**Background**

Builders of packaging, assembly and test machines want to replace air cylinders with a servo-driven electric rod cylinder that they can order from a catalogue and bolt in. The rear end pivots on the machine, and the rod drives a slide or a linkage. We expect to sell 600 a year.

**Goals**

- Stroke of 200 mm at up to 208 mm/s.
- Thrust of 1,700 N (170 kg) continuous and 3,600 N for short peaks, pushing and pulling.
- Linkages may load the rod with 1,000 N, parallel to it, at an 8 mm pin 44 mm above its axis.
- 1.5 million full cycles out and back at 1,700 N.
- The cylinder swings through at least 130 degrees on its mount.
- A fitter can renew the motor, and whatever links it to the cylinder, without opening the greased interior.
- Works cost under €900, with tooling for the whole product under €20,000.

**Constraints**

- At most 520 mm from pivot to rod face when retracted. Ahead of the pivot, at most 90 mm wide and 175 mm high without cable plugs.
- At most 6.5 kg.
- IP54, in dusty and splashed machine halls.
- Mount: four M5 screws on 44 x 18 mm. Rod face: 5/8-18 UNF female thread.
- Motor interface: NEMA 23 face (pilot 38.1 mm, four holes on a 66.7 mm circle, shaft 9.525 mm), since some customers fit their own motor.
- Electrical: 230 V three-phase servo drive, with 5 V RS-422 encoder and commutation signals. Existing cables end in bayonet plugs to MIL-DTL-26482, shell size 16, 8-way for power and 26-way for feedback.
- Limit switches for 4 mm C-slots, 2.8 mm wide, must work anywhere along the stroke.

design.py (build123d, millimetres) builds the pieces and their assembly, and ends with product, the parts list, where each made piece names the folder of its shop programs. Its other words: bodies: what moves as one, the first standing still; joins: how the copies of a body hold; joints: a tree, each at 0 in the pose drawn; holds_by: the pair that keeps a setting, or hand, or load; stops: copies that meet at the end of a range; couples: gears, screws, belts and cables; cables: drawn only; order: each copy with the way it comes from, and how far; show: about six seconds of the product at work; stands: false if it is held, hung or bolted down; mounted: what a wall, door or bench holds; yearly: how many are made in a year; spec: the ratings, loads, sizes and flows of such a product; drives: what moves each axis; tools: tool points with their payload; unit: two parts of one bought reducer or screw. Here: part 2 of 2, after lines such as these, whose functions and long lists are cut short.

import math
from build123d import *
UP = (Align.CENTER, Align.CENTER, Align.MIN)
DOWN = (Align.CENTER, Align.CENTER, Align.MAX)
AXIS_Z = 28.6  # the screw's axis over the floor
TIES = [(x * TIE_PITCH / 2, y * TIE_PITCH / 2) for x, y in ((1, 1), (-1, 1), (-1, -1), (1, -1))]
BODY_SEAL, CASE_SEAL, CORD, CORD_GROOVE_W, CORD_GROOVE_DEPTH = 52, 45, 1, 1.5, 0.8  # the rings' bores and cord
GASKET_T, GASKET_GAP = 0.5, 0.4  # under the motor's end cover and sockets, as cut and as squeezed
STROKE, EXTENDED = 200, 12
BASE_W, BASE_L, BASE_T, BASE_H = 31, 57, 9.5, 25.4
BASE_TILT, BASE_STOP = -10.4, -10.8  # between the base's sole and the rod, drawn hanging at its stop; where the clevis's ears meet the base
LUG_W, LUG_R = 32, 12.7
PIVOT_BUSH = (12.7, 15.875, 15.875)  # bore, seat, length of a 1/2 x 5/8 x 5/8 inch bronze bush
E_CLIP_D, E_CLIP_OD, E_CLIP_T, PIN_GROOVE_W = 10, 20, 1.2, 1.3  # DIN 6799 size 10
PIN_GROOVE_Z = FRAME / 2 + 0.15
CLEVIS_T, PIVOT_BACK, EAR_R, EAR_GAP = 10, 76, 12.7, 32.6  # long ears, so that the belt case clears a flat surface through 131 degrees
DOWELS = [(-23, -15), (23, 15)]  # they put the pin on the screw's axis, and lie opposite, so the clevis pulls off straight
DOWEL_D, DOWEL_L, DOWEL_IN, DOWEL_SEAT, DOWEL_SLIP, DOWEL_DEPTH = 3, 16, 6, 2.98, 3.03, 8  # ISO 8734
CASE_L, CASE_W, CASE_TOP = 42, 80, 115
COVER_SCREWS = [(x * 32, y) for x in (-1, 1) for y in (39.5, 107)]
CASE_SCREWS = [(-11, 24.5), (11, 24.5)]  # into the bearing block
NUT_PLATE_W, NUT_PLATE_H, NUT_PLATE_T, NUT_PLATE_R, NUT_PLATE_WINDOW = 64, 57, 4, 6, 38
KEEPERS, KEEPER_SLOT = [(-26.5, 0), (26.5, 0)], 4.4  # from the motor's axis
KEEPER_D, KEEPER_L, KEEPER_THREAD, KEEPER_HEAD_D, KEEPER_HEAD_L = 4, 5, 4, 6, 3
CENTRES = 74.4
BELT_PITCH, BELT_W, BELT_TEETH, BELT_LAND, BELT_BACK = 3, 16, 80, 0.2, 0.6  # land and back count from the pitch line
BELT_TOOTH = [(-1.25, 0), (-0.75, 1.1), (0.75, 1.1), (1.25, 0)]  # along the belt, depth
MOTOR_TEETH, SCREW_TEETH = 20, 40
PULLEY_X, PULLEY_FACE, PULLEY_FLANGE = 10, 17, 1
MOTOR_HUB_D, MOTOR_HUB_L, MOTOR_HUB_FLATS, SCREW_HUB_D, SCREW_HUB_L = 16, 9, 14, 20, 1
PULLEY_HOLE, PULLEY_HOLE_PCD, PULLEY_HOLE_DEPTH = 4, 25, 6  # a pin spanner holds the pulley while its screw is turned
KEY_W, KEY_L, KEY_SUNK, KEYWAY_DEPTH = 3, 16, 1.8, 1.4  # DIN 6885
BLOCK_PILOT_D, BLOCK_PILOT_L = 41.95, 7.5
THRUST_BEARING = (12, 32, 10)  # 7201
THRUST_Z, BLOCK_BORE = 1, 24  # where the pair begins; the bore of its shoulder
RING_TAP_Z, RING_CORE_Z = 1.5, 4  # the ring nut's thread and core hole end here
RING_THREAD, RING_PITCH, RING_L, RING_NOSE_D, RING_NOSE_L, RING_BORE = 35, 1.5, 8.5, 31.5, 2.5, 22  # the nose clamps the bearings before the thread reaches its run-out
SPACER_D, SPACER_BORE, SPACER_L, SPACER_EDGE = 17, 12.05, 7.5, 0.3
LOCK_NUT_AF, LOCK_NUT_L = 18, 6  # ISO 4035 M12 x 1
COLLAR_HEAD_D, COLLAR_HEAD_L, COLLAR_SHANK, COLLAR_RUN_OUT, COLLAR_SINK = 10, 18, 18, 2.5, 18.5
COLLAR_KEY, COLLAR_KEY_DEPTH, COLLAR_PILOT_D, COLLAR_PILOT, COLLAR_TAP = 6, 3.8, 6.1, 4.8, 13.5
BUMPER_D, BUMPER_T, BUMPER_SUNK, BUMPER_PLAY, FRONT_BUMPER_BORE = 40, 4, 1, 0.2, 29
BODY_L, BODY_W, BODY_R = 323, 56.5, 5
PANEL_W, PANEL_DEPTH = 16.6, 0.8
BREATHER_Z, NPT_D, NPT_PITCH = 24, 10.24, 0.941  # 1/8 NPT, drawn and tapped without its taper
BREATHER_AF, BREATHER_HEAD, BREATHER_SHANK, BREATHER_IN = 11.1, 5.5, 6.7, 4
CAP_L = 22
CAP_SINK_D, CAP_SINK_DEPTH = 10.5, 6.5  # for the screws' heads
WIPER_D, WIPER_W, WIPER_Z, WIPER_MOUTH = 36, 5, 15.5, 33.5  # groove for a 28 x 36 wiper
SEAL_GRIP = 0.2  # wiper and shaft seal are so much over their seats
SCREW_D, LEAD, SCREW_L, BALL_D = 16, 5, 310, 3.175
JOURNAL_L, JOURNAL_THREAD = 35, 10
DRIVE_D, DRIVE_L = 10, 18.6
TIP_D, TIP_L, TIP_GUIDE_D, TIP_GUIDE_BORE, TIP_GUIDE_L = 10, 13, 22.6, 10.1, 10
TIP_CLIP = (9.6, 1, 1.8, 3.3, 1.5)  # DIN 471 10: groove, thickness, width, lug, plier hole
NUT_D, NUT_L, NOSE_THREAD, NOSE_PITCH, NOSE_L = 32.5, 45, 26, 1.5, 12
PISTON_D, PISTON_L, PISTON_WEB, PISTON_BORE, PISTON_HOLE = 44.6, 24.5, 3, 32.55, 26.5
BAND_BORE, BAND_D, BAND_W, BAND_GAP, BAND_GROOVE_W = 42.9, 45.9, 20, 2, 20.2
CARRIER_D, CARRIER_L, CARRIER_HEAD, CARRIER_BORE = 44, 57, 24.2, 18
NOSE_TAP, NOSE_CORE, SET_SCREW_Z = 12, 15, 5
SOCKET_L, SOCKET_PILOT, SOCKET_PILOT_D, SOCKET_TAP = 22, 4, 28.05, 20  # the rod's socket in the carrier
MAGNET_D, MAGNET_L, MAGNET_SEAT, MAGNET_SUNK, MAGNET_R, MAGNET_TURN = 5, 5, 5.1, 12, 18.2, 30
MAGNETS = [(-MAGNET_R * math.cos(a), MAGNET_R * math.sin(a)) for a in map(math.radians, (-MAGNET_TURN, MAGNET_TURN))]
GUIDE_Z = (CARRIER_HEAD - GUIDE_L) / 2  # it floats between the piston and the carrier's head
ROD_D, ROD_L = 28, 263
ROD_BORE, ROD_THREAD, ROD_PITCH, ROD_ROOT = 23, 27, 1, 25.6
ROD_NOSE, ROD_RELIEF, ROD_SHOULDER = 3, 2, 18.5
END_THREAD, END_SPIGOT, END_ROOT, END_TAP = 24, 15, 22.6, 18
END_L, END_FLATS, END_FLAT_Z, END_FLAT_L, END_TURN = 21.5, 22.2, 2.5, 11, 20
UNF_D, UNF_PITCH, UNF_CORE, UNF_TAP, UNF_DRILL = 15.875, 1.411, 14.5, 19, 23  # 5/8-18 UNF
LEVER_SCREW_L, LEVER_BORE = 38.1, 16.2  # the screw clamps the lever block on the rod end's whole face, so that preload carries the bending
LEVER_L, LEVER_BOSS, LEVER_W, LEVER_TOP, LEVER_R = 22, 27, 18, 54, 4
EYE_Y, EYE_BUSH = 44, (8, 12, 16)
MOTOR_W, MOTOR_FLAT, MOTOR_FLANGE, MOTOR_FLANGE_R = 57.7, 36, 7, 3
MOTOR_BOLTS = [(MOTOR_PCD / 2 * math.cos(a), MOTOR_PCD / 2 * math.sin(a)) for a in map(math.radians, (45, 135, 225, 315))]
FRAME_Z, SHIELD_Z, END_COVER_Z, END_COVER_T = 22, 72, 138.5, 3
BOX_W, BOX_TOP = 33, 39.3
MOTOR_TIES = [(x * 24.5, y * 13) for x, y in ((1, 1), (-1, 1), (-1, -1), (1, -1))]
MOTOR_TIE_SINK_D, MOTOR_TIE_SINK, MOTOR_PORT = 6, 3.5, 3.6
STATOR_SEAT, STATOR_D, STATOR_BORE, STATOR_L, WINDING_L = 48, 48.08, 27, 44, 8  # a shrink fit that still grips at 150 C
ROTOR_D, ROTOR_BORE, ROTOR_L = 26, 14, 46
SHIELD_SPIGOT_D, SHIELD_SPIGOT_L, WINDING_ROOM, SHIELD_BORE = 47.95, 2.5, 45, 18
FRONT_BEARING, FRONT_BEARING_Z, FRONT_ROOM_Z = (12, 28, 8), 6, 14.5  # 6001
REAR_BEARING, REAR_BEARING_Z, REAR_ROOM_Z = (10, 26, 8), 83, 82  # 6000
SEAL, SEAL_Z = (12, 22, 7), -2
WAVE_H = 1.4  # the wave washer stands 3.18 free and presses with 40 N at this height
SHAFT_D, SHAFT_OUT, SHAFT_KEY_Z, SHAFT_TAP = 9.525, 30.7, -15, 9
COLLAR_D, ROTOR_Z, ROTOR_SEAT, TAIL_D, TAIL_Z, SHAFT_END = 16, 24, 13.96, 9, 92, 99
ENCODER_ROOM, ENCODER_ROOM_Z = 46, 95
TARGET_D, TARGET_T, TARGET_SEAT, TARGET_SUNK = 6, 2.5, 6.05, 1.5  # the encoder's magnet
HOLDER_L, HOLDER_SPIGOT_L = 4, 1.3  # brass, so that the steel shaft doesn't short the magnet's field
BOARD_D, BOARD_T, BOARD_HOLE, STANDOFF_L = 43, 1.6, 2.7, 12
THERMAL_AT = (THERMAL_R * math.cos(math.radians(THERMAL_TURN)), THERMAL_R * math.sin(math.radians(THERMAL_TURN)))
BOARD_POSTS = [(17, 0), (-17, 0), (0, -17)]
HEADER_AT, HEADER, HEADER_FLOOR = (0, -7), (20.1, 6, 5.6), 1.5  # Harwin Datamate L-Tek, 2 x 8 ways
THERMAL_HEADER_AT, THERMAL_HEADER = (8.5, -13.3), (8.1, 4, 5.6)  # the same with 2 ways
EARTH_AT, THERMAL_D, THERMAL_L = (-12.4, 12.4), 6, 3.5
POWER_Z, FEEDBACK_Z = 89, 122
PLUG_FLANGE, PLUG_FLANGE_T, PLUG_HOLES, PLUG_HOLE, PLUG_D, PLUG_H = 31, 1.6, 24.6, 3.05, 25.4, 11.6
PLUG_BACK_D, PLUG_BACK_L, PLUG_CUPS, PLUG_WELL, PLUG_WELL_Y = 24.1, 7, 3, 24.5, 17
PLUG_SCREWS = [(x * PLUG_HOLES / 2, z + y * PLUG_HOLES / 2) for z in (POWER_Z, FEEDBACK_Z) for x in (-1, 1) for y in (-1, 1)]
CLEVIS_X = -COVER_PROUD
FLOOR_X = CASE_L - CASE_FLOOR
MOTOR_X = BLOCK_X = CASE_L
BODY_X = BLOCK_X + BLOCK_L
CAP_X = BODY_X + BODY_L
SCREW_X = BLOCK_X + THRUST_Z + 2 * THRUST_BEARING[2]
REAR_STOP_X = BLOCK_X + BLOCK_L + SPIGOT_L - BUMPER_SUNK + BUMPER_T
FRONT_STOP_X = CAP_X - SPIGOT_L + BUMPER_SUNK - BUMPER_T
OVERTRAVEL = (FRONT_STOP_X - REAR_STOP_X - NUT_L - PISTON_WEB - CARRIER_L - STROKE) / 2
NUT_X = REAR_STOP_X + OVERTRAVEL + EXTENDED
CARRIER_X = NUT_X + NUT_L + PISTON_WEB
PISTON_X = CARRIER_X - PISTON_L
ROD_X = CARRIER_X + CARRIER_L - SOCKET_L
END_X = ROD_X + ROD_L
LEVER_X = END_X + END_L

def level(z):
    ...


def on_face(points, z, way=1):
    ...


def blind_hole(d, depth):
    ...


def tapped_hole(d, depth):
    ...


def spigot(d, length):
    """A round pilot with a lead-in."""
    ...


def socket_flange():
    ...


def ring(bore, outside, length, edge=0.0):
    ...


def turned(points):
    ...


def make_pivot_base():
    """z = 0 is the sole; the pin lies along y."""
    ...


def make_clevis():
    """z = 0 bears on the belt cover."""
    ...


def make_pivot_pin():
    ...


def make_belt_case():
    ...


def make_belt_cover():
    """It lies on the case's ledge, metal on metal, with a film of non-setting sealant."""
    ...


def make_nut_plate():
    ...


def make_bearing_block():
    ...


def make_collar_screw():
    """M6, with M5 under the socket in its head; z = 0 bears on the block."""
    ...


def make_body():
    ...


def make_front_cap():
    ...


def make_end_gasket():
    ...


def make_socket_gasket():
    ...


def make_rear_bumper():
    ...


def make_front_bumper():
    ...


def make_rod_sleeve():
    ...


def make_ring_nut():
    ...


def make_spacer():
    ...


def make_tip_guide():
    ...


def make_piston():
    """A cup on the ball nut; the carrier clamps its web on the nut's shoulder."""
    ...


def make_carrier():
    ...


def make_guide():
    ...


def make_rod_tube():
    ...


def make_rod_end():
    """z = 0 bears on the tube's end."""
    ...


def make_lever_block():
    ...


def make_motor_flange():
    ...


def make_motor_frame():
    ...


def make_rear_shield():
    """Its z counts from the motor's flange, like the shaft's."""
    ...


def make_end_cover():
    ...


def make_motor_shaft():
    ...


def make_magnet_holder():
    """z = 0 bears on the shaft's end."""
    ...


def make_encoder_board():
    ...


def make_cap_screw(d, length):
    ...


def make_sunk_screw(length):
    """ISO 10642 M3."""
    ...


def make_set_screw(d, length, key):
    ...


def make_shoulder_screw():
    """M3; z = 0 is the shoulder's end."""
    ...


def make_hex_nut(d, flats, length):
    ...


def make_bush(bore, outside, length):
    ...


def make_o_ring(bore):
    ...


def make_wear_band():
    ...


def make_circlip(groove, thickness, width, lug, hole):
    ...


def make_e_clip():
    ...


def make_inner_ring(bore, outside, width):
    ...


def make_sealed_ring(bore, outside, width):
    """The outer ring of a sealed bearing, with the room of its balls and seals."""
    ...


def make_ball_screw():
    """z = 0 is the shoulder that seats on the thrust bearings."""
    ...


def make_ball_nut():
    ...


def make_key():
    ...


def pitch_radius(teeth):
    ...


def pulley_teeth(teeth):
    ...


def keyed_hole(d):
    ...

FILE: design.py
def make_motor_pulley():
    """Flanged toward the motor; the other pulley is flanged on the far side, so the belt slips on."""
    hub = PULLEY_FACE + PULLEY_FLANGE
    with BuildPart() as pulley:
        extrude(pulley_teeth(MOTOR_TEETH), amount=PULLEY_FACE)
        with Locations((0, 0, PULLEY_FACE)):
            Cylinder(pitch_radius(MOTOR_TEETH) + 2, PULLEY_FLANGE, align=UP)
        with BuildSketch(level(hub)):  # a spanner holds the hub while the end screw is turned
            Circle(MOTOR_HUB_D / 2)
            Rectangle(MOTOR_HUB_FLATS, MOTOR_HUB_D + 1, mode=Mode.INTERSECT)
        extrude(amount=MOTOR_HUB_L)
        keyed_hole(SHAFT_D)
    return pulley.part


def make_screw_pulley():
    with BuildPart() as pulley:
        extrude(pulley_teeth(SCREW_TEETH), amount=PULLEY_FACE)
        Cylinder(pitch_radius(SCREW_TEETH) + 1.5, PULLEY_FLANGE, align=DOWN)
        Cylinder(SCREW_HUB_D / 2, PULLEY_FACE + SCREW_HUB_L, align=UP)
        keyed_hole(DRIVE_D)
        with on_face([(-PULLEY_HOLE_PCD / 2, 0), (PULLEY_HOLE_PCD / 2, 0)], -PULLEY_FLANGE, -1):
            blind_hole(PULLEY_HOLE, PULLEY_HOLE_DEPTH)
    return pulley.part


def belt_point(s, out):
    """The point s along the pitch line from under the large pulley, and out from it."""
    big, small = pitch_radius(SCREW_TEETH), pitch_radius(MOTOR_TEETH)
    lean = math.asin((big - small) / CENTRES)
    wrap, run, loop = big * (math.pi / 2 + lean), CENTRES * math.cos(lean), BELT_TEETH * BELT_PITCH
    s %= loop
    side, s = (1, s) if s <= loop / 2 else (-1, loop - s)
    if s <= wrap:
        return side * (big + out) * math.sin(s / big), -(big + out) * math.cos(s / big)
    if s <= wrap + run:
        return side * ((big + out) * math.cos(lean) - (s - wrap) * math.sin(lean)), (big + out) * math.sin(lean) + (s - wrap) * math.cos(lean)
    turn = lean + (s - wrap - run) / small
    return side * (small + out) * math.cos(turn), CENTRES + (small + out) * math.sin(turn)


def make_belt():
    big, small = pitch_radius(SCREW_TEETH) + BELT_BACK, pitch_radius(MOTOR_TEETH) + BELT_BACK
    lean = math.asin((big - small) / CENTRES)
    low, high = (big * math.cos(lean), big * math.sin(lean)), (small * math.cos(lean), CENTRES + small * math.sin(lean))
    with BuildPart() as belt:
        with BuildSketch():
            with BuildLine():
                Line(low, high)
                ThreePointArc(high, (0, CENTRES + small), (-high[0], high[1]))
                Line((-high[0], high[1]), (-low[0], low[1]))
                ThreePointArc((-low[0], low[1]), (0, -big), low)
            make_face()
            Polygon(*[belt_point(k * BELT_PITCH + u, -BELT_LAND - depth) for k in range(BELT_TEETH) for u, depth in BELT_TOOTH], align=None, mode=Mode.SUBTRACT)
        extrude(amount=BELT_W)
    return belt.part


def make_wiper():
    lip, outside = CAP_L - WIPER_Z + 1, WIPER_D + SEAL_GRIP
    return turned([(ROD_D + 1.5, 0), (outside, 0), (outside, WIPER_W), (WIPER_MOUTH - 0.5, WIPER_W), (ROD_D + 1, lip), (ROD_D - 0.4, lip), (ROD_D - 0.4, lip - 0.6), (ROD_D + 1.5, WIPER_W - 1)])


def make_shaft_seal():
    d, outside, width = SEAL[0], SEAL[1] + SEAL_GRIP, SEAL[2]
    return turned([(d + 3, 0), (outside - 0.7, 0), (outside, 0.7), (outside, width), (outside - 2.5, width), (outside - 2.5, 2), (d + 4.2, 2),
                   (d + 5, 5.5), (d + 3.2, 6.6), (d - 0.2, 5), (d + 2.8, 2)])


def make_wave_washer():
    outside, bore, sheet = 25.6, 21.4, 0.3
    wave = (WAVE_H - sheet) / 2
    rims = [Edge.make_spline([(d / 2 * math.cos(a), d / 2 * math.sin(a), wave + wave * math.cos(3 * a)) for a in map(math.radians, range(0, 360, 10))], periodic=True) for d in (bore, outside)]
    with BuildPart() as washer:
        extrude(Face.make_surface_from_curves(*rims), amount=sheet, dir=(0, 0, 1))
    return washer.part


def make_breather():
    """z = 0 is the inner end of its thread."""
    with BuildPart() as breather:
        Cylinder(NPT_D / 2, BREATHER_SHANK, align=UP)
        with Locations((0, 0, BREATHER_SHANK)):
            add(make_hex_nut(5, BREATHER_AF, BREATHER_HEAD))
        with Locations((0, 0, BREATHER_SHANK + BREATHER_HEAD - 0.2)):
            Cylinder(4.4, 2, align=DOWN)  # the sintered filter
        with Locations((0, 0, BREATHER_SHANK + BREATHER_HEAD)):
            blind_hole(8.8, 0.5)
        Cylinder(2.5, BREATHER_SHANK, align=UP, mode=Mode.SUBTRACT)
    return breather.part


def make_stator():
    with BuildPart() as stator:
        with BuildSketch():
            Circle(STATOR_D / 2)
            Circle(STATOR_BORE / 2, mode=Mode.SUBTRACT)
            with PolarLocations(STATOR_BORE / 2, 9):
                Rectangle(3, 1.6, mode=Mode.SUBTRACT)
                Polygon((1.2, -2.8), (7.5, -5), (7.5, 5), (1.2, 2.8), align=None, mode=Mode.SUBTRACT)
        extrude(amount=STATOR_L)
    return stator.part


def make_winding():
    with BuildPart() as winding:
        with BuildSketch():
            with PolarLocations(STATOR_BORE / 2, 9):
                Polygon((1.5, -2.7), (7.4, -4.8), (7.4, 4.8), (1.5, 2.7), align=None)
        extrude(amount=STATOR_L)
        with Locations((0, 0, -WINDING_L), (0, 0, STATOR_L)):
            add(ring(STATOR_BORE + 2, WINDING_ROOM - 2, WINDING_L, 0.8))
    return winding.part


def make_rotor():
    with BuildPart() as rotor:
        add(ring(ROTOR_BORE, ROTOR_D, ROTOR_L))
        with PolarLocations(ROTOR_D / 2, 8):  # between the magnets
            Box(5, 0.8, ROTOR_L, align=UP, mode=Mode.SUBTRACT)
    return rotor.part


def make_disc(d, thickness):
    with BuildPart() as disc:
        Cylinder(d / 2, thickness, align=UP)
        chamfer(disc.edges().filter_by(GeomType.CIRCLE), 0.2)
    return disc.part


def contact_places(rings):
    return [(r * math.cos(2 * math.pi * k / n), r * math.sin(2 * math.pi * k / n)) for r, n in rings for k in range(n)]


def make_socket(rings, pin):
    """z = 0 is the underside of its flange; rings are (radius, count) of the contacts."""
    with BuildPart() as socket:
        extrude(socket_flange(), amount=PLUG_FLANGE_T)
        spigot(PLUG_D, PLUG_H)
        Cylinder(PLUG_BACK_D / 2, PLUG_BACK_L, align=DOWN)
        with Locations((0, 0, PLUG_H)):
            blind_hole(PLUG_D - 3, PLUG_H - 3)
        with Locations((0, 0, PLUG_H - 2.8)), PolarLocations(PLUG_D / 2, 3):  # bayonet pins
            Cylinder(1, 2, rotation=(0, 90, 0))
        with Locations((PLUG_D / 2 - 1.8, 0, 0)):  # the key
            Box(1.6, 2, PLUG_H - 1, align=UP)
        with Locations(*[(x, y, -PLUG_BACK_L - PLUG_CUPS) for x, y in contact_places(rings)]):
            Cylinder(pin / 2, PLUG_CUPS + PLUG_BACK_L + PLUG_H - 3, align=UP)
    return socket.part


def make_standoff():
    with BuildPart() as standoff:
        with BuildSketch():
            RegularPolygon(2.5, 6, major_radius=False)
        extrude(amount=STANDOFF_L)
        Cylinder(1.25, 6, align=DOWN)
        with Locations((0, 0, STANDOFF_L)):
            tapped_hole(2.5, 6)
    return standoff.part


def make_header(length, width, height):
    with BuildPart() as header:
        Box(length, width, height, align=UP)
        with Locations((0, 0, HEADER_FLOOR)):
            Box(length - 1.2, width - 1.2, height, align=UP, mode=Mode.SUBTRACT)
            Box(4, width, height, align=(Align.CENTER, Align.MIN, Align.MIN), mode=Mode.SUBTRACT)  # keyway
    return header.part


def make_plug(length, width, height):
    with BuildPart() as plug:
        Box(length - 1.3, width - 1.3, height, align=UP)
        Box(3.8, width / 2, height, align=(Align.CENTER, Align.MIN, Align.MIN))  # key
        with Locations((0, 0, height)):
            Box(length, width, 1.2, align=DOWN)
    return plug.part


def make_earth_lug():
    with BuildPart() as lug:
        with BuildSketch():
            Circle(3)
            Rectangle(8, 3, align=(Align.MIN, Align.CENTER))
            Circle(1.6, mode=Mode.SUBTRACT)
        extrude(amount=0.8)
        with Locations((6.5, 0, 1.6)):
            Cylinder(1.55, 5, rotation=(0, 90, 0))
    return lug.part


def make_thermal_switch():
    """In its insulating cap."""
    with BuildPart() as switch:
        Cylinder(THERMAL_D / 2, THERMAL_L, align=UP)
        fillet(switch.edges().sort_by(Axis.Z)[-1], 0.8)
    return switch.part


# ---------------------------------------------------------------- assembly

def along(x, across=0.0, up=0.0, turn=0.0):
    """A place on or beside the screw's axis, with z along the rod."""
    return Location(Plane(origin=(x, across, AXIS_Z + up), x_dir=(0, 1, 0), z_dir=(1, 0, 0))) * Rot(0, 0, turn)


def in_motor(z, across=0.0, up=0.0):
    return along(MOTOR_X + z, across, CENTRES + up)


def motor_point(across, up, z):
    return [MOTOR_X + z, across, AXIS_Z + CENTRES + up]


BACK = Rot(180, 0, 0)  # a screw's head toward the rear
SIDE = Rot(0, -90, 0)  # toward the breather's side
PIVOT = (CLEVIS_X - PIVOT_BACK, 0, AXIS_Z)
ON_PIN = Location(Plane(origin=PIVOT, x_dir=(-1, 0, 0), z_dir=(0, 1, 0)))
SQUEEZE = (GASKET_T - GASKET_GAP) / 2
STATOR_Z = (FRAME_Z + SHIELD_Z - STATOR_L) / 2
PLUG_Y = BOX_TOP + GASKET_GAP
END_Z = END_COVER_Z + GASKET_GAP + END_COVER_T
BOARD_Z = ENCODER_ROOM_Z + STANDOFF_L
BOARD_TOP = BOARD_Z + BOARD_T
SPRING_WASHER, EARTH_WASHER, END_WASHER = (4.1, 7, 1.2), (3.1, 5.6, 1), (4.3, 16, 1.2)
POWER_PINS, FEEDBACK_PINS = [(0, 1), (6.5, 7)], [(1.9, 3), (5.2, 9), (8.4, 14)]

if __name__ == "__main__":
    pivot_bush, e_clip, body_seal, case_seal = make_bush(*PIVOT_BUSH), make_e_clip(), make_o_ring(BODY_SEAL), make_o_ring(CASE_SEAL)
    collar_screw, dowel, socket_gasket = make_collar_screw(), make_disc(DOWEL_D, DOWEL_L), make_socket_gasket()
    thrust_inner, thrust_outer = make_inner_ring(*THRUST_BEARING), make_sealed_ring(*THRUST_BEARING)
    thrust_places = [along(SCREW_X - k * THRUST_BEARING[2]) for k in (1, 2)]
    tie_bolt, cap_screw, case_screw, motor_screw = make_cap_screw(5, 65), make_cap_screw(6, 30), make_cap_screw(4, 16), make_cap_screw(4, 20)
    motor_tie, socket_screw, board_screw, sunk_screw = make_cap_screw(3, 80), make_cap_screw(2.5, 8), make_cap_screw(2.5, 6), make_sunk_screw(10)
    spring_washer, shoulder_screw, standoff, magnet = ring(*SPRING_WASHER), make_shoulder_screw(), make_standoff(), make_disc(MAGNET_D, MAGNET_L)
    key, end_washer, end_screw = make_key(), ring(*END_WASHER), make_cap_screw(4, 10)
    key_places = [along(SCREW_X - JOURNAL_L - DRIVE_L / 2, 0, DRIVE_D / 2 - KEY_SUNK), in_motor(SHAFT_KEY_Z, 0, SHAFT_D / 2 - KEY_SUNK)]
    pulley_ends = [along(PULLEY_X - PULLEY_FLANGE - END_WASHER[2]), along(PULLEY_X - END_WASHER[2], 0, CENTRES)]
    assembly = Compound(children=[
        Pos(PIVOT) * Rot(0, BASE_TILT, 0) * Pos(0, 0, -BASE_H) * make_pivot_base(),  # Pivot base-1
        *[ON_PIN * Pos(0, 0, z) * pivot_bush for z in (-LUG_W / 2, LUG_W / 2 - PIVOT_BUSH[2])],  # Pivot bush
        ON_PIN * make_pivot_pin(),  # Pivot pin-1
        *[ON_PIN * Pos(0, 0, z) * e_clip for z in (-PIN_GROOVE_Z - E_CLIP_T, PIN_GROOVE_Z)],  # Pin clip
        along(CLEVIS_X) * make_clevis(),  # Clevis-1
        *[along(CLEVIS_X - DOWEL_IN, *p) * dowel for p in DOWELS],  # Dowel
        *[along(CLEVIS_X - CLEVIS_T, *p) * BACK * tie_bolt for p in TIES],  # Tie bolt
        along(0) * make_belt_case(),  # Belt case-1
        along(CLEVIS_X) * make_belt_cover(),  # Belt cover-1
        *[along(CLEVIS_X + 0.04, *p) * BACK * sunk_screw for p in COVER_SCREWS],  # Cover screw
        *[along(FLOOR_X, *p) * BACK * case_screw for p in CASE_SCREWS],  # Case screw
        *[along(CASE_L - CORD_GROOVE_DEPTH / 2, 0, up) * case_seal for up in (0, CENTRES)],  # Case seal
        along(FLOOR_X - NUT_PLATE_T, 0, CENTRES) * make_nut_plate(),  # Nut plate-1
        *[along(FLOOR_X, x, CENTRES + y) * BACK * shoulder_screw for x, y in KEEPERS],  # Shoulder screw
        along(BLOCK_X) * make_bearing_block(),  # Bearing block-1
        *[along(BLOCK_X + COLLAR_SINK, *p) * BACK * collar_screw for p in TIES],  # Collar screw
        *[place * thrust_outer for place in thrust_places],  # Thrust bearing outer
        *[place * thrust_inner for place in thrust_places],  # Thrust bearing inner
        along(BLOCK_X + THRUST_Z - RING_L) * make_ring_nut(),  # Ring nut-1
        along(REAR_STOP_X - BUMPER_T) * make_rear_bumper(),  # Rear bumper-1
        *[along(x) * body_seal for x in (BODY_X - CORD_GROOVE_DEPTH / 2, CAP_X + CORD_GROOVE_DEPTH / 2)],  # Body seal
        along(BODY_X) * make_body(),  # Body-1
        along(BODY_X + BREATHER_Z, PANEL_DEPTH + BREATHER_IN - BODY_W / 2) * SIDE * Rot(0, 0, 15) * make_breather(),  # Breather-1
        along(CAP_X) * make_front_cap(),  # Front cap-1
        along(FRONT_STOP_X) * make_front_bumper(),  # Front bumper-1
        along(FRONT_STOP_X + BUMPER_T) * make_rod_sleeve(),  # Rod sleeve-1
        along(CAP_X + WIPER_Z) * make_wiper(),  # Wiper-1
        *[along(CAP_X + CAP_L - CAP_SINK_DEPTH, *p) * cap_screw for p in TIES],  # Cap screw
        along(SCREW_X) * make_ball_screw(),  # Ball screw-1
        along(BLOCK_X + THRUST_Z - SPACER_L) * make_spacer(),  # Spacer-1
        along(BLOCK_X + THRUST_Z - SPACER_L - LOCK_NUT_L) * make_hex_nut(THRUST_BEARING[0], LOCK_NUT_AF, LOCK_NUT_L),  # Lock nut-1
        *[place * key for place in key_places],  # Key
        along(PULLEY_X) * make_screw_pulley(),  # Screw pulley-1
        *[place * end_washer for place in pulley_ends],  # End washer
        *[place * BACK * end_screw for place in pulley_ends],  # End screw
        along(SCREW_X + SCREW_L) * make_tip_guide(),  # Tip guide-1
        along(SCREW_X + SCREW_L + TIP_GUIDE_L + 0.15) * make_circlip(*TIP_CLIP),  # Tip clip-1
        along(PULLEY_X + (PULLEY_FACE - BELT_W) / 2) * make_belt(),  # Belt-1
        along(NUT_X) * make_ball_nut(),  # Ball nut-1
        along(PISTON_X) * make_piston(),  # Piston-1
        along(PISTON_X + (PISTON_L - BAND_W) / 2) * make_wear_band(),  # Wear band-1
        along(CARRIER_X) * make_carrier(),  # Carrier-1
        along(CARRIER_X + SET_SCREW_Z, -NOSE_THREAD / 2 - 6) * SIDE * make_set_screw(4, 6, 2),  # Nut set screw-1
        *[along(CARRIER_X + CARRIER_L - MAGNET_SUNK, *p) * magnet for p in MAGNETS],  # Position magnet
        along(CARRIER_X + GUIDE_Z) * make_guide(),  # Guide-1
        along(ROD_X) * make_rod_tube(),  # Rod tube-1
        along(END_X, turn=END_TURN) * make_rod_end(),  # Rod end-1
        along(LEVER_X) * make_lever_block(),  # Lever block-1
        along(LEVER_X + LEVER_L) * make_cap_screw(UNF_D, LEVER_SCREW_L),  # Lever screw-1
        along(LEVER_X + LEVER_L / 2, EYE_BUSH[2] / 2, EYE_Y) * SIDE * make_bush(*EYE_BUSH),  # Eye bush-1
        in_motor(0) * make_motor_flange(),  # Motor flange-1
        in_motor(FRAME_Z) * make_motor_frame(),  # Motor frame-1
        in_motor(0) * make_rear_shield(),  # Rear shield-1
        in_motor(END_COVER_Z - SQUEEZE) * make_end_gasket(),  # End gasket-1
        in_motor(END_Z) * BACK * make_end_cover(),  # End cover-1
        *[in_motor(END_Z - 0.04, *p) * sunk_screw for p in MOTOR_TIES],  # End cover screw
        *[in_motor(MOTOR_TIE_SINK, *p) * BACK * motor_tie for p in MOTOR_TIES],  # Motor tie screw
        in_motor(STATOR_Z) * make_stator(),  # Stator-1
        in_motor(STATOR_Z) * make_winding(),  # Winding-1
        in_motor(STATOR_Z + STATOR_L + WINDING_L, *THERMAL_AT) * make_thermal_switch(),  # Thermal switch-1
        in_motor(0) * make_motor_shaft(),  # Motor shaft-1
        in_motor(ROTOR_Z) * make_rotor(),  # Rotor-1
        in_motor(FRONT_BEARING_Z) * make_sealed_ring(*FRONT_BEARING),  # Front bearing outer-1
        in_motor(FRONT_BEARING_Z) * make_inner_ring(*FRONT_BEARING),  # Front bearing inner-1
        in_motor(REAR_BEARING_Z) * make_sealed_ring(*REAR_BEARING),  # Rear bearing outer-1
        in_motor(REAR_BEARING_Z) * make_inner_ring(*REAR_BEARING),  # Rear bearing inner-1
        in_motor(REAR_BEARING_Z + REAR_BEARING[2]) * make_wave_washer(),  # Wave washer-1
        in_motor(SEAL_Z) * make_shaft_seal(),  # Shaft seal-1
        in_motor(SHAFT_END) * make_magnet_holder(),  # Magnet holder-1
        in_motor(SHAFT_END + HOLDER_L - TARGET_SUNK) * make_disc(TARGET_D, TARGET_T),  # Encoder magnet-1
        *[in_motor(ENCODER_ROOM_Z, *p) * standoff for p in BOARD_POSTS],  # Standoff
        in_motor(BOARD_Z) * make_encoder_board(),  # Encoder board-1
        *[in_motor(BOARD_TOP, *p) * board_screw for p in BOARD_POSTS],  # Board screw
        in_motor(BOARD_TOP, *HEADER_AT) * make_header(*HEADER),  # Encoder header-1
        in_motor(BOARD_TOP + HEADER_FLOOR, *HEADER_AT) * make_plug(*HEADER),  # Encoder plug-1
        in_motor(BOARD_TOP, *THERMAL_HEADER_AT) * make_header(*THERMAL_HEADER),  # Thermal header-1
        in_motor(BOARD_TOP + HEADER_FLOOR, *THERMAL_HEADER_AT) * make_plug(*THERMAL_HEADER),  # Thermal plug-1
        in_motor(ENCODER_ROOM_Z, *EARTH_AT) * make_earth_lug(),  # Earth lug-1
        in_motor(ENCODER_ROOM_Z + 0.8, *EARTH_AT) * ring(*EARTH_WASHER),  # Earth washer-1
        in_motor(ENCODER_ROOM_Z + 0.8 + EARTH_WASHER[2], *EARTH_AT) * make_cap_screw(3, 8),  # Earth screw-1
        *[Pos(motor_point(0, BOX_TOP - SQUEEZE, z)) * socket_gasket for z in (POWER_Z, FEEDBACK_Z)],  # Socket gasket
        Pos(motor_point(0, PLUG_Y, POWER_Z)) * make_socket(POWER_PINS, 1.6),  # Power socket-1
        Pos(motor_point(0, PLUG_Y, FEEDBACK_Z)) * make_socket(FEEDBACK_PINS, 1),  # Feedback socket-1
        *[Pos(motor_point(x, PLUG_Y + PLUG_FLANGE_T, z)) * socket_screw for x, z in PLUG_SCREWS],  # Socket screw
        along(PULLEY_X, 0, CENTRES) * make_motor_pulley(),  # Motor pulley-1
        *[in_motor(MOTOR_FLANGE, *p) * spring_washer for p in MOTOR_BOLTS],  # Spring washer
        *[in_motor(MOTOR_FLANGE + SPRING_WASHER[2], *p) * motor_screw for p in MOTOR_BOLTS],  # Motor screw
    ])


# ---------------------------------------------------------------- product

def thread(male, d, pitch, z0, z1):
    return {"male": male, "d": d, "pitch": pitch, "from": [0, 0, z0], "to": [0, 0, z1]}


def made(name, material, finish, **more):
    return {name: {"folder": name.lower().replace(" ", "_"), "material": material, "finish": finish, **more}}


def unit(what, material, finish, grams, **more):
    return {"bought": what, "material": material, "finish": finish, "grams": grams, **more}


def copies(name, count):
    return [f"{name}-{k + 1}" for k in range(count)]


def put(names, way=None, travel=40):
    names = [names] if isinstance(names, str) else names
    return {"put": names, "from": way, "travel": travel} if way else {"put": names}


def lead(d, finish, *points):
    """A wire inside the motor, through (across, up, z) places with their directions."""
    return {"d": d, "finish": finish, "through": [["cylinder", motor_point(*p), [w[2], w[0], w[1]]] for p, w in points]}


def coil(radius, start, height, cup):
    """A lead's slack, coiled in the power socket's well from an angle and a height on, and then up to a solder cup."""
    x, y = contact_places(POWER_PINS)[cup]
    end = math.degrees(math.atan2(y, x)) % 360 + 360 - COIL_SHORT
    count = math.ceil((end - start) / 90)
    climb = (COIL_TOP - height) / math.radians(end - start) / radius
    angles = [math.radians(start + (end - start) * k / count) for k in range(count + 1)]
    turns = [((radius * math.sin(a), height + (COIL_TOP - height) * k / count, POWER_Z + radius * math.cos(a)), (math.cos(a), climb, -math.sin(a))) for k, a in enumerate(angles)]
    return [*turns, ((y, CUPS_Y, POWER_Z + x), RISE)]


FORE, AFT, NEAR, FAR, ABOVE = [1, 0, 0], [-1, 0, 0], [0, -1, 0], [0, 1, 0], [0, 0, 1]
GREY, OLIVE = "#a39f8b paint", "#37351c paint"
BALL_SCREW = "ball screw and nut 16 x 5, thread 310 long, nut with M26 x 1.5 nose, 9.5 kN"
MOTOR_KIT = "frameless brushless servo motor 48 x 44, 230 V, 1.7 A, 0.8 N m, 2.4 N m peak, 5000 rpm"
THRUST = "sealed angular contact ball bearing 7201-B-2RS, 12 x 32 x 10, from a pair matched back to back with light preload"
CUPS_Y, WINDING_END = PLUG_Y - PLUG_BACK_L - PLUG_CUPS, STATOR_Z + STATOR_L + WINDING_L
PLUG_TOP = BOARD_TOP + HEADER_FLOOR + HEADER[2]
PHASE_Y, COIL_TOP, COIL_SHORT = 18.3, 22, 80  # the coils' lowest and highest turn; they end so many degrees short of their cups
PHASES = [(5.8, 5, "grey plastic"), (7.4, 6, "black plastic"), (9, 7, "brown plastic")]  # radius of the coil, cup, colour
EARTH_COIL = (10.8, 60, 20, 3)  # radius, angle and height of its start, cup
POWER_LEAD_D, THERMAL_LEAD_D, HARNESS_D, HARNESS_BEND = 1.3, 1, 4, 13
ON, RISE = (0, 0, 1), (0, 1, 0)
SWING = [BASE_STOP - BASE_TILT, 180 - BASE_STOP - BASE_TILT]

product = {
    "name": "EC2 electric rod cylinder with parallel servo motor",
    "yearly": 600,
    "pieces": {
        **made("Pivot base", "steel C45", "#85886a paint"),
        **made("Clevis", "steel C45", GREY),
        **made("Pivot pin", "steel C45", "zinc steel"),
        **made("Belt case", "aluminium A356", GREY),
        **made("Belt cover", "aluminium 5052-H32", GREY),
        **made("Bearing block", "aluminium 6061-T6", "#aaa592 paint", threads=[thread(False, RING_THREAD, RING_PITCH, -BLOCK_PILOT_L, RING_TAP_Z)]),
        **made("Collar screw", "alloy steel 42CrMo4", "blackened steel", threads=[thread(True, 6, 1, -COLLAR_SHANK, -COLLAR_RUN_OUT), thread(False, 5, 0.8, COLLAR_HEAD_L - COLLAR_PILOT, COLLAR_HEAD_L - COLLAR_TAP)]),
        **made("Body", "aluminium 6063-T6", "#1b1912 anodised aluminium"),
        **made("Front cap", "aluminium 6061-T6", "#cdc4b6 paint"),
        **made("Nut plate", "mild steel S235", "zinc steel"),
        **made("End gasket", "rubber NBR", "black rubber"),
        **made("Socket gasket", "rubber NBR", "black rubber"),
        **made("Rear bumper", "rubber NBR", "black rubber"),
        **made("Front bumper", "rubber NBR", "black rubber"),
        **made("Rod sleeve", "acetal (POM)", "white plastic"),
        **made("Ring nut", "free-cutting steel 11SMnPb30", "blackened steel", threads=[thread(True, RING_THREAD, RING_PITCH, 0, RING_L - RING_NOSE_L)]),
        **made("Spacer", "free-cutting steel 11SMnPb30", "blackened steel"),
        **made("Tip guide", "acetal (POM)", "white plastic"),
        **made("Piston", "aluminium 6061-T6", "aluminium"),
        **made("Carrier", "aluminium 6061-T6", "aluminium", threads=[thread(False, ROD_THREAD, ROD_PITCH, CARRIER_L - SOCKET_PILOT, CARRIER_L - SOCKET_TAP)]),
        **made("Guide", "acetal (POM)", "white plastic"),
        **made("Rod tube", "stainless steel 304", "polished stainless steel", threads=[thread(True, ROD_THREAD, ROD_PITCH, ROD_NOSE, ROD_SHOULDER - ROD_RELIEF), thread(False, END_THREAD, ROD_PITCH, ROD_L, ROD_L - END_TAP)]),
        **made("Rod end", "stainless steel 303", "stainless steel", threads=[thread(True, END_THREAD, ROD_PITCH, -END_SPIGOT, -ROD_RELIEF), thread(False, UNF_D, UNF_PITCH, END_L, END_L - UNF_TAP)]),
        **made("Lever block", "steel C45", "#3a3718 paint"),  # bare where it meets the rod end and under the screw's head
        **made("Motor flange", "aluminium 6061-T6", OLIVE),
        **made("Motor frame", "aluminium 6063-T6", OLIVE),
        **made("Rear shield", "aluminium 6063-T6", OLIVE),
        **made("End cover", "aluminium 5052-H32", OLIVE),
        **made("Motor shaft", "alloy steel 42CrMo4", "bright steel"),
        **made("Magnet holder", "brass C360", "brass"),
        **made("Encoder board", "FR4", "green"),
        "Ball screw": unit(BALL_SCREW, "bearing steel", "bright steel", 480, threads=[
            thread(True, THRUST_BEARING[0], 1, -JOURNAL_L, JOURNAL_THREAD - JOURNAL_L), thread(False, 4, 0.7, -JOURNAL_L - DRIVE_L, 11 - JOURNAL_L - DRIVE_L)]),
        "Ball nut": unit(BALL_SCREW, "bearing steel", "grey steel", 230, threads=[thread(True, NOSE_THREAD, NOSE_PITCH, NUT_L + 2, NUT_L + NOSE_L)]),
        "Thrust bearing outer": unit(THRUST, "bearing steel", "bright steel", 27),
        "Thrust bearing inner": unit(THRUST, "bearing steel", "bright steel", 10),
        "Front bearing outer": {"bought": "BEARING 6001"},
        "Front bearing inner": {"bought": "BEARING 6001"},
        "Rear bearing outer": {"bought": "BEARING 6000"},
        "Rear bearing inner": {"bought": "BEARING 6000"},

        "Stator": unit(MOTOR_KIT, "laminated silicon steel", "steel", 272),
        "Winding": unit(MOTOR_KIT, "copper, potted", "copper", 170),
        "Rotor": unit(MOTOR_KIT, "steel sleeve with neodymium magnets", "nickel", 126),
        "Belt": unit("timing belt AT3, 16 wide, endless, 240 long, 80 teeth", "rubber", "#c9b98a rubber", 9, flexible=True),
        # The pulleys come bored to order, each with one flange
        "Screw pulley": unit("timing pulley AT3, 40 teeth, 16 mm belt, bore 10, keyway", "aluminium 6061", "aluminium", 47),
        "Motor pulley": unit("timing pulley AT3, 20 teeth, 16 mm belt, bore 9.525, keyway", "steel", "blackened steel", 32),
        "Key": unit("round-ended shaft key 3 x 3 x 16", "steel C45", "bright steel", 1.1),
        "Lock nut": {"bought": "ISO4035 M12x1"},
        "Dowel": unit("hardened dowel pin 3 m6 x 16, steel, ISO 8734", "hardened steel, 60 HRC", "ground steel", 0.9),
        "End washer": unit("penny washer M4, 16 x 1.2, zinc steel", "mild steel", "zinc steel", 1.8),
        "Tip clip": unit("shaft circlip DIN 471 10 x 1, groove 9.6 x 1.1", "spring steel", "blackened spring steel", 0.4, flexible=True),
        "Wear band": unit("split piston guide ring 46 x 43 x 20, carbon-filled PTFE", "PTFE", "black plastic", 8.6, flexible=True),
        "Body seal": {"bought": "ORING 52x1"},
        "Case seal": {"bought": "ORING 45x1"},
        "Pin clip": {"bought": "DIN6799 10", "finish": "#6a6638 paint"},
        "Pivot bush": unit("sintered bronze bush 12.7 x 15.875 x 15.875", "sintered bronze SINT-A50, oil-soaked", "bronze", 7),
        "Eye bush": unit("sintered bronze bush 8 x 12 x 16", "sintered bronze SINT-A50, oil-soaked", "bronze", 6.6),
        "Wiper": unit("rod wiper 28 x 36 x 5, polyurethane", "rubber", "black rubber", 2.5),
        "Shaft seal": unit("rotary shaft seal 12 x 22 x 7, type A, fkm", "rubber", "black rubber", 4),
        "Wave washer": unit("wave spring washer for bearing 6000, 25.6 x 21.4 x 0.3, 40 N", "spring steel", "bright steel", 0.4, flexible=True),
        "Breather": unit("sintered breather vent 1/8 NPT, brass", "brass", "brass", 7, threads=[thread(True, NPT_D, NPT_PITCH, 0, BREATHER_SHANK)]),
        "Lever screw": unit("socket head cap screw 5/8-18 x 1 1/2", "alloy steel", "blackened steel", 102, threads=[thread(True, UNF_D, UNF_PITCH, 0, -LEVER_SCREW_L)]),
        "Position magnet": {"bought": "MAGNET 5x5"},
        "Encoder magnet": unit("diametral neodymium magnet 6 x 2.5, N35SH", "neodymium", "nickel", 0.5),
        "Standoff": unit("male-female hexagon standoff M2.5 x 12 + 6, 5 across flats, brass", "brass", "brass", 2.2, threads=[thread(True, 2.5, 0.45, 0, -6), thread(False, 2.5, 0.45, STANDOFF_L, STANDOFF_L - 6)]),
        "Encoder header": unit("keyed board header Harwin Datamate L-Tek, 16 ways, 3 A, 125 C", "PPS-GF40", "black plastic", 0.9),
        "Encoder plug": unit("keyed crimp plug Harwin Datamate L-Tek, 16 ways, 3 A, 125 C", "PPS-GF40", "black plastic", 1),
        "Thermal header": unit("keyed board header Harwin Datamate L-Tek, 2 ways, 3 A, 125 C", "PPS-GF40", "black plastic", 0.2),
        "Thermal plug": unit("keyed crimp plug Harwin Datamate L-Tek, 2 ways, 3 A, 125 C", "PPS-GF40", "black plastic", 0.2),
        "Earth lug": unit("ring terminal 0.75 mm2, M3", "copper", "tin", 0.5),
        "Thermal switch": unit("thermal switch 150 C, normally closed, 250 V 1 A, in a cap of reinforced insulation, 4 kV, with double-insulated leads", "PPS-GF40", "black plastic", 0.5),
        "Power socket": unit("bayonet receptacle PT02E-16-8P, 8 pins, 600 V 13 A", "aluminium", "#5a5430 paint", 22),
        "Feedback socket": unit("bayonet receptacle PT02E-16-26P, 26 pins, 7.5 A", "aluminium", "#5a5430 paint", 22),
        "Shoulder screw": unit("precision shoulder screw 4 x 5, M3 thread 4 long", "alloy steel", "blackened steel", 1.2, threads=[thread(True, 3, 0.5, -1, -KEEPER_THREAD)]),
        "Spring washer": unit("spring lock washer M4, DIN 7980, square section, 4.1 x 7 x 1.2", "zinc steel", "zinc steel", 0.2),
        "Earth washer": unit("spring lock washer M3, DIN 7980, square section, 3.1 x 5.6 x 1", "zinc steel", "zinc steel", 0.1),
        "Tie bolt": {"bought": "ISO4762 M5x65", "finish": "zinc steel"},
        "Cap screw": {"bought": "ISO4762 M6x30", "finish": "zinc steel"},
        "Case screw": {"bought": "ISO4762 M4x16"},
        "Motor screw": {"bought": "ISO4762 M4x20", "finish": "zinc steel"},
        "End screw": {"bought": "ISO4762 M4x10"},
        "Motor tie screw": unit("long socket head motor screw M3 x 80", "alloy steel", "blackened steel", 4.9, threads=[thread(True, 3, 0.5, -62, -80)]),
        "Earth screw": {"bought": "ISO4762 M3x8"},
        "Socket screw": {"bought": "ISO4762 M2.5x8", "finish": "blackened steel"},
        "Board screw": {"bought": "ISO4762 M2.5x6"},
        "Cover screw": {"bought": "ISO10642 M3x10", "finish": "zinc steel"},
        "End cover screw": {"bought": "ISO10642 M3x10", "finish": "blackened steel"},
        "Nut set screw": {"bought": "ISO4026 M4x6"},
    },
    "bodies": {
        "base": ["Pivot base-1", *copies("Pivot bush", 2)],
        "cylinder": [
            "Clevis-1", "Pivot pin-1", *copies("Pin clip", 2), *copies("Dowel", 2), *copies("Tie bolt", 4), "Belt case-1", "Belt cover-1", *copies("Cover screw", 4),
            *copies("Case screw", 2), *copies("Case seal", 2), "Bearing block-1", *copies("Collar screw", 4), *copies("Thrust bearing outer", 2), "Ring nut-1", "Rear bumper-1", *copies("Body seal", 2),
            "Body-1", "Breather-1", "Front cap-1", "Front bumper-1", "Rod sleeve-1", "Wiper-1", *copies("Cap screw", 4), "Belt-1",
            "Motor flange-1", "Motor frame-1", "Rear shield-1", "End cover-1", *copies("End cover screw", 4), *copies("Motor tie screw", 4), "Stator-1", "Winding-1",
            "Thermal switch-1", "Front bearing outer-1", "Rear bearing outer-1", "Wave washer-1", "Shaft seal-1", *copies("Standoff", 3), "Encoder board-1",
            *copies("Board screw", 3), "Encoder header-1", "Encoder plug-1", "Thermal header-1", "Thermal plug-1", "Earth lug-1", "Earth screw-1", "Power socket-1", "Feedback socket-1",
            "Earth washer-1", "End gasket-1", *copies("Socket gasket", 2), *copies("Socket screw", 8), *copies("Spring washer", 4), *copies("Motor screw", 4),
            "Nut plate-1", *copies("Shoulder screw", 2)],
        "rod": ["Ball nut-1", "Piston-1", "Wear band-1", "Carrier-1", "Nut set screw-1", *copies("Position magnet", 2), "Guide-1",
                "Rod tube-1", "Rod end-1", "Lever block-1", "Lever screw-1", "Eye bush-1"],
        "screw": ["Ball screw-1", *copies("Thrust bearing inner", 2), "Spacer-1", "Lock nut-1", "Key-1", "Screw pulley-1", "End washer-1", "End screw-1", "Tip guide-1", "Tip clip-1"],
        "rotor": ["Motor shaft-1", "Rotor-1", "Front bearing inner-1", "Rear bearing inner-1", "Magnet holder-1", "Encoder magnet-1", "Key-2", "Motor pulley-1", "End washer-2", "End screw-2"],
    },
    "joins": [
        *[[bush, "Pivot base-1", "press"] for bush in copies("Pivot bush", 2)],
        ["Eye bush-1", "Lever block-1", "press"],
        *[[dowel, "Clevis-1", "press"] for dowel in copies("Dowel", 2)],
        ["Rod sleeve-1", "Front cap-1", "snap"],
        # Threads that turn or carry the thrust take locking compound
        ["Rod tube-1", "Carrier-1", "glue"],
        ["Rod end-1", "Rod tube-1", "glue"],
        ["Ring nut-1", "Bearing block-1", "glue"],
        ["Lock nut-1", "Ball screw-1", "glue"],
        # So do the lever screw, the end screws, the set screw, the shoulder screws and the standoffs, and the motor's two spigots take a sealant; these aren't listed
        ["Rear bumper-1", "Bearing block-1", "glue"],
        ["Front bumper-1", "Front cap-1", "glue"],
        *[[magnet, "Carrier-1", "glue"] for magnet in copies("Position magnet", 2)],
        ["Stator-1", "Motor frame-1", "press"],  # the frame is warmed to 180 C and shrunk on
        ["Rotor-1", "Motor shaft-1", "glue"],
        ["Magnet holder-1", "Motor shaft-1", "glue"],
        ["Encoder magnet-1", "Magnet holder-1", "glue"],
        ["Thermal switch-1", "Winding-1", "glue"],
        # The journals are ground to k5 and drawn at their nominal size
        ["Front bearing inner-1", "Motor shaft-1", "press"],
        ["Rear bearing inner-1", "Motor shaft-1", "press"],
        ["Shaft seal-1", "Motor flange-1", "press"],
        *[[f"{name} header-1", "Encoder board-1", "solder"] for name in ("Encoder", "Thermal")],
        *[[f"{name} plug-1", f"{name} header-1", "press"] for name in ("Encoder", "Thermal")],  # friction latches
    ],
    "joints": [
        # The pivot has no drive: the machine that the rod is pinned to swings it
        {"name": "pivot", "type": "hinge", "on": "base", "moves": "cylinder", "at": PIVOT, "axis": NEAR, "range": SWING, "holds_by": "load"},
        {"name": "stroke", "type": "slide", "on": "cylinder", "moves": "rod", "at": [CAP_X, 0, AXIS_Z], "axis": FORE, "range": [-EXTENDED - OVERTRAVEL, STROKE - EXTENDED + OVERTRAVEL]},
        {"name": "screw", "type": "hinge", "on": "cylinder", "moves": "screw", "at": [SCREW_X, 0, AXIS_Z], "axis": FORE},
        {"name": "motor", "type": "hinge", "on": "cylinder", "moves": "rotor", "at": motor_point(0, 0, FRONT_BEARING_Z), "axis": FORE},
    ],
    "stops": [
        {"joint": "stroke", "at": -EXTENDED - OVERTRAVEL, "between": ["Ball nut-1", "Rear bumper-1"]},
        {"joint": "stroke", "at": STROKE - EXTENDED + OVERTRAVEL, "between": ["Carrier-1", "Front bumper-1"]},
        {"joint": "pivot", "at": SWING[0], "between": ["Clevis-1", "Pivot base-1"]},
        {"joint": "pivot", "at": SWING[1], "between": ["Clevis-1", "Pivot base-1"]},
    ],
    "couples": [
        {"follows": "screw", "drive": "stroke", "ratio": -360 / LEAD, "between": ["Ball screw-1", "Ball nut-1"], "unit": True},
        {"follows": "motor", "drive": "screw", "ratio": SCREW_TEETH / MOTOR_TEETH, "between": ["Motor pulley-1", "Screw pulley-1"], "belt": "Belt-1"},
    ],
    # 0.8 N m x 2 x 2 pi / 5 mm x 85 % for belt, screw, guides and wiper = 1700 N; the servo drive limits the peak to the screw's 3600 N.
    # That is 84 N and 176 N on the belt, whose nine teeth in mesh bear 230 N at full speed and 460 N at rest.
    "drives": [{"joint": "stroke", "by": ["Stator-1", "Rotor-1"], "rated": 1700, "peak": 3600, "speed": 208, "brake": False}],
    "tools": [{"on": "Rod end-1", "at": [END_X + END_L, 0, AXIS_Z], "payload_kg": 170}],  # the rated thrust given as a mass, along the rod and never across it
    # This motor has no brake, and the screw runs back under load: the servo holds the rod, and a load that could fall needs the machine's own brake or counterweight.
    # The servo drive stands in its own cabinet, with the fuses. The emergency stop and the thermal switch brake the motor under power, then open safe-torque-off.
    # Motor rail: three phases of 230 V from the drive, 1.7 A, 5.1 A peak, by the power socket to the winding; earth to the lug on the rear shield.
    # Encoder rail: 5 V, 0.25 A from the drive, by the feedback socket and a 16-way harness that brings back A, B, Z, U, V, W as RS-422 pairs.
    # Thermal switch: 24 V, 10 mA loop from the drive's fault input, by two ways of that harness, the board and a plug of its own.
    # The power leads, 0.35 mm2 in 600 V ETFE, are soldered and sleeved with the socket held clear of the box; their slack coils up in the well as it is seated.
    "cables": [
        *[lead(POWER_LEAD_D, colour, ((-radius, PHASE_Y, WINDING_END), ON), *coil(radius, -90, PHASE_Y, cup)) for radius, cup, colour in PHASES],
        lead(POWER_LEAD_D, "green plastic", ((EARTH_AT[0] + 9, EARTH_AT[1], ENCODER_ROOM_Z + 1.6), (1, 0, 0)), ((4, 16, ENCODER_ROOM_Z + 3), (1, 1, 0)), *coil(*EARTH_COIL)),
        *[lead(THERMAL_LEAD_D, "white plastic", ((THERMAL_AT[0], THERMAL_AT[1] + 0.6 * side, WINDING_END + THERMAL_L), ON), ((THERMAL_AT[0], THERMAL_AT[1] + 0.6 * side, PLUG_TOP), ON),
               ((-2, THERMAL_HEADER_AT[1] + 0.8 * side, PLUG_TOP + 10), (1, 0, 0)), ((THERMAL_HEADER_AT[0] + side, THERMAL_HEADER_AT[1], PLUG_TOP), (0, 0, -1))) for side in (-1, 1)],
        lead(HARNESS_D, "grey plastic", ((*HEADER_AT, PLUG_TOP), ON), ((0, HEADER_AT[1] + HARNESS_BEND, PLUG_TOP + HARNESS_BEND), RISE), ((0, CUPS_Y, FEEDBACK_Z), RISE)),
    ],
    "order": [
        {"group": "armature", "steps": [
            put("Motor shaft-1"), put("Rotor-1", FORE, 85), put(["Front bearing inner-1", "Front bearing outer-1"], AFT, 50),
            put(["Rear bearing inner-1", "Rear bearing outer-1"], FORE, 25), put("Magnet holder-1", FORE, 10), put("Encoder magnet-1", FORE, 10)]},
        {"group": "wound frame", "steps": [put("Motor frame-1"), put(["Stator-1", "Winding-1"], FORE, 60), put("Thermal switch-1", FORE, 10)]},
        {"group": "shield", "steps": [put("Rear shield-1"), put("Wave washer-1", AFT, 30), put("Earth lug-1", FORE, 50), put("Earth washer-1", FORE, 50), put("Earth screw-1", FORE, 55), put(copies("Standoff", 3), FORE, 55)]},
        {"group": "encoder", "steps": [put("Encoder board-1"), put(["Encoder header-1", "Thermal header-1"], FORE, 10)]},
        {"group": "motor", "steps": [
            put("Motor flange-1"), put("Shaft seal-1", AFT, 15), put("@armature", FORE, 60), put("@wound frame", FORE, 95), put("@shield", FORE, 40),
            put(copies("Motor tie screw", 4), AFT, 90), put("@encoder", FORE, 40), put(copies("Board screw", 3), FORE, 40),
            put(copies("Socket gasket", 2), ABOVE, 5), put(["Power socket-1", "Feedback socket-1"], ABOVE, 15), put(copies("Socket screw", 8), ABOVE, 25), put(["Encoder plug-1", "Thermal plug-1"], FORE, 35),
            put("End gasket-1", FORE, 10), put("End cover-1", FORE, 10), put(copies("End cover screw", 4), FORE, 15),
            put("Key-2", ABOVE, 10), put("Motor pulley-1", AFT, 30), put("End washer-2", AFT, 5), put("End screw-2", AFT, 15)]},
        {"group": "carrier", "steps": [put("Carrier-1"), put(copies("Position magnet", 2), FORE, 15), put("Guide-1", AFT, 30)]},
        {"group": "piston", "steps": [put("Piston-1"), put("Wear band-1", AFT, 25)]},
        # Nut and screw are greased here, and later through the breather's port with the rod out
        {"group": "spindle", "steps": [
            put(["Ball screw-1", "Ball nut-1"]), put("@piston", FORE, 285), put("@carrier", FORE, 265), put("Nut set screw-1", NEAR, 15),
            put("Tip guide-1", FORE, 20), put("Tip clip-1", FORE, 10), put("Rod tube-1", FORE, 230)]},
        {"group": "cap", "steps": [put("Front cap-1"), put("Rod sleeve-1", AFT, 20), put("Front bumper-1", AFT, 10), put("Wiper-1", FORE, 12), put("Body seal-2", AFT, 8)]},
        {"group": "case", "steps": [put("Belt case-1"), put("Nut plate-1", AFT, 40), put(copies("Shoulder screw", 2), AFT, 45), put(copies("Case seal", 2), FORE, 5)]},
        {"group": "lever", "steps": [put("Lever block-1"), put("Eye bush-1", NEAR, 25)]},
        {"group": "base", "steps": [put("Pivot base-1"), put("Pivot bush-1", NEAR, 30), put("Pivot bush-2", FAR, 30)]},
        {"group": "clevis", "steps": [put("Clevis-1"), put(copies("Dowel", 2), FORE, 10)]},
        put("Bearing block-1"),
        put(["Thrust bearing inner-1", "Thrust bearing outer-1"], AFT, 30), put(["Thrust bearing inner-2", "Thrust bearing outer-2"], AFT, 20),
        put("Ring nut-1", AFT, 12), put("Rear bumper-1", FORE, 10), put("Body seal-1", FORE, 10), put("@spindle", FORE, 65),
        put("Spacer-1", AFT, 40), put("Lock nut-1", AFT, 35), put("Key-1", ABOVE, 10),
        put("Body-1", FORE, 370), put(copies("Collar screw", 4), AFT, 45),
        put("@cap", FORE, 50), put(copies("Cap screw", 4), FORE, 40),
        put("@case", AFT, 45), put(copies("Case screw", 2), AFT, 55),
        # The motor's screws, turned by a ball-ended key in the flutes, stay loose until the belt is on and the motor has been slid up to tighten it
        put("@motor", FORE, 42),
        *[{"put": [f"{name}-{k + 1}"], "path": [[22, 0, 0], [0, math.copysign(25, x), 0]]} for name in ("Spring washer", "Motor screw") for k, (x, y) in enumerate(MOTOR_BOLTS)],
        put("Belt-1", AFT, 30), put("Screw pulley-1", AFT, 32), put("End washer-1", AFT, 12), put("End screw-1", AFT, 22),
        put("Belt cover-1", AFT, 10), put(copies("Cover screw", 4), AFT, 15),
        put("@clevis", AFT, 15), put(copies("Tie bolt", 4), AFT, 70),
        put("Breather-1", NEAR, 15), put("Rod end-1", FORE, 20),
        # The lever block is turned upright and clamped with 95 N m, while the rod end is held by its flats
        put("@lever", FORE, 22), put("Lever screw-1", FORE, 45),
        put("@base", AFT, 35), put("Pivot pin-1", NEAR, 70), put(copies("Pin clip", 2), ABOVE, 20),
    ],
    "show": [
        {"move": {"stroke": STROKE - EXTENDED, "pivot": 20}, "seconds": 2.2},
        {"move": {"stroke": STROKE / 2 - EXTENDED, "pivot": 10}, "seconds": 1},
        {"move": {"stroke": STROKE - EXTENDED, "pivot": 20}, "seconds": 1},
        {"move": {"stroke": 0, "pivot": 0}, "seconds": 2},
    ],
    "stands": False,
    "mounted": ["Pivot base-1"],
    # The mass is an estimate; the loads are the thrust limit, pushing and pulling on the rod's axis,
    # and 1000 N, an estimate too, at the eye of the user's lever block, which lies off that axis and bends the rod
    "spec": {"grams": 6300, "ip": 54, "volts": 230, "mates": [["Motor flange-1", "NEMA 23"]],
             "loads": [{"on": "Rod end-1", "newtons": 3600, "way": way, "at": [END_X + END_L, 0, AXIS_Z]} for way in (FORE, AFT)]
             + [{"on": "Lever block-1", "newtons": 1000, "way": AFT, "at": [LEVER_X + LEVER_L / 2, 0, AXIS_Z + EYE_Y]}]},
}
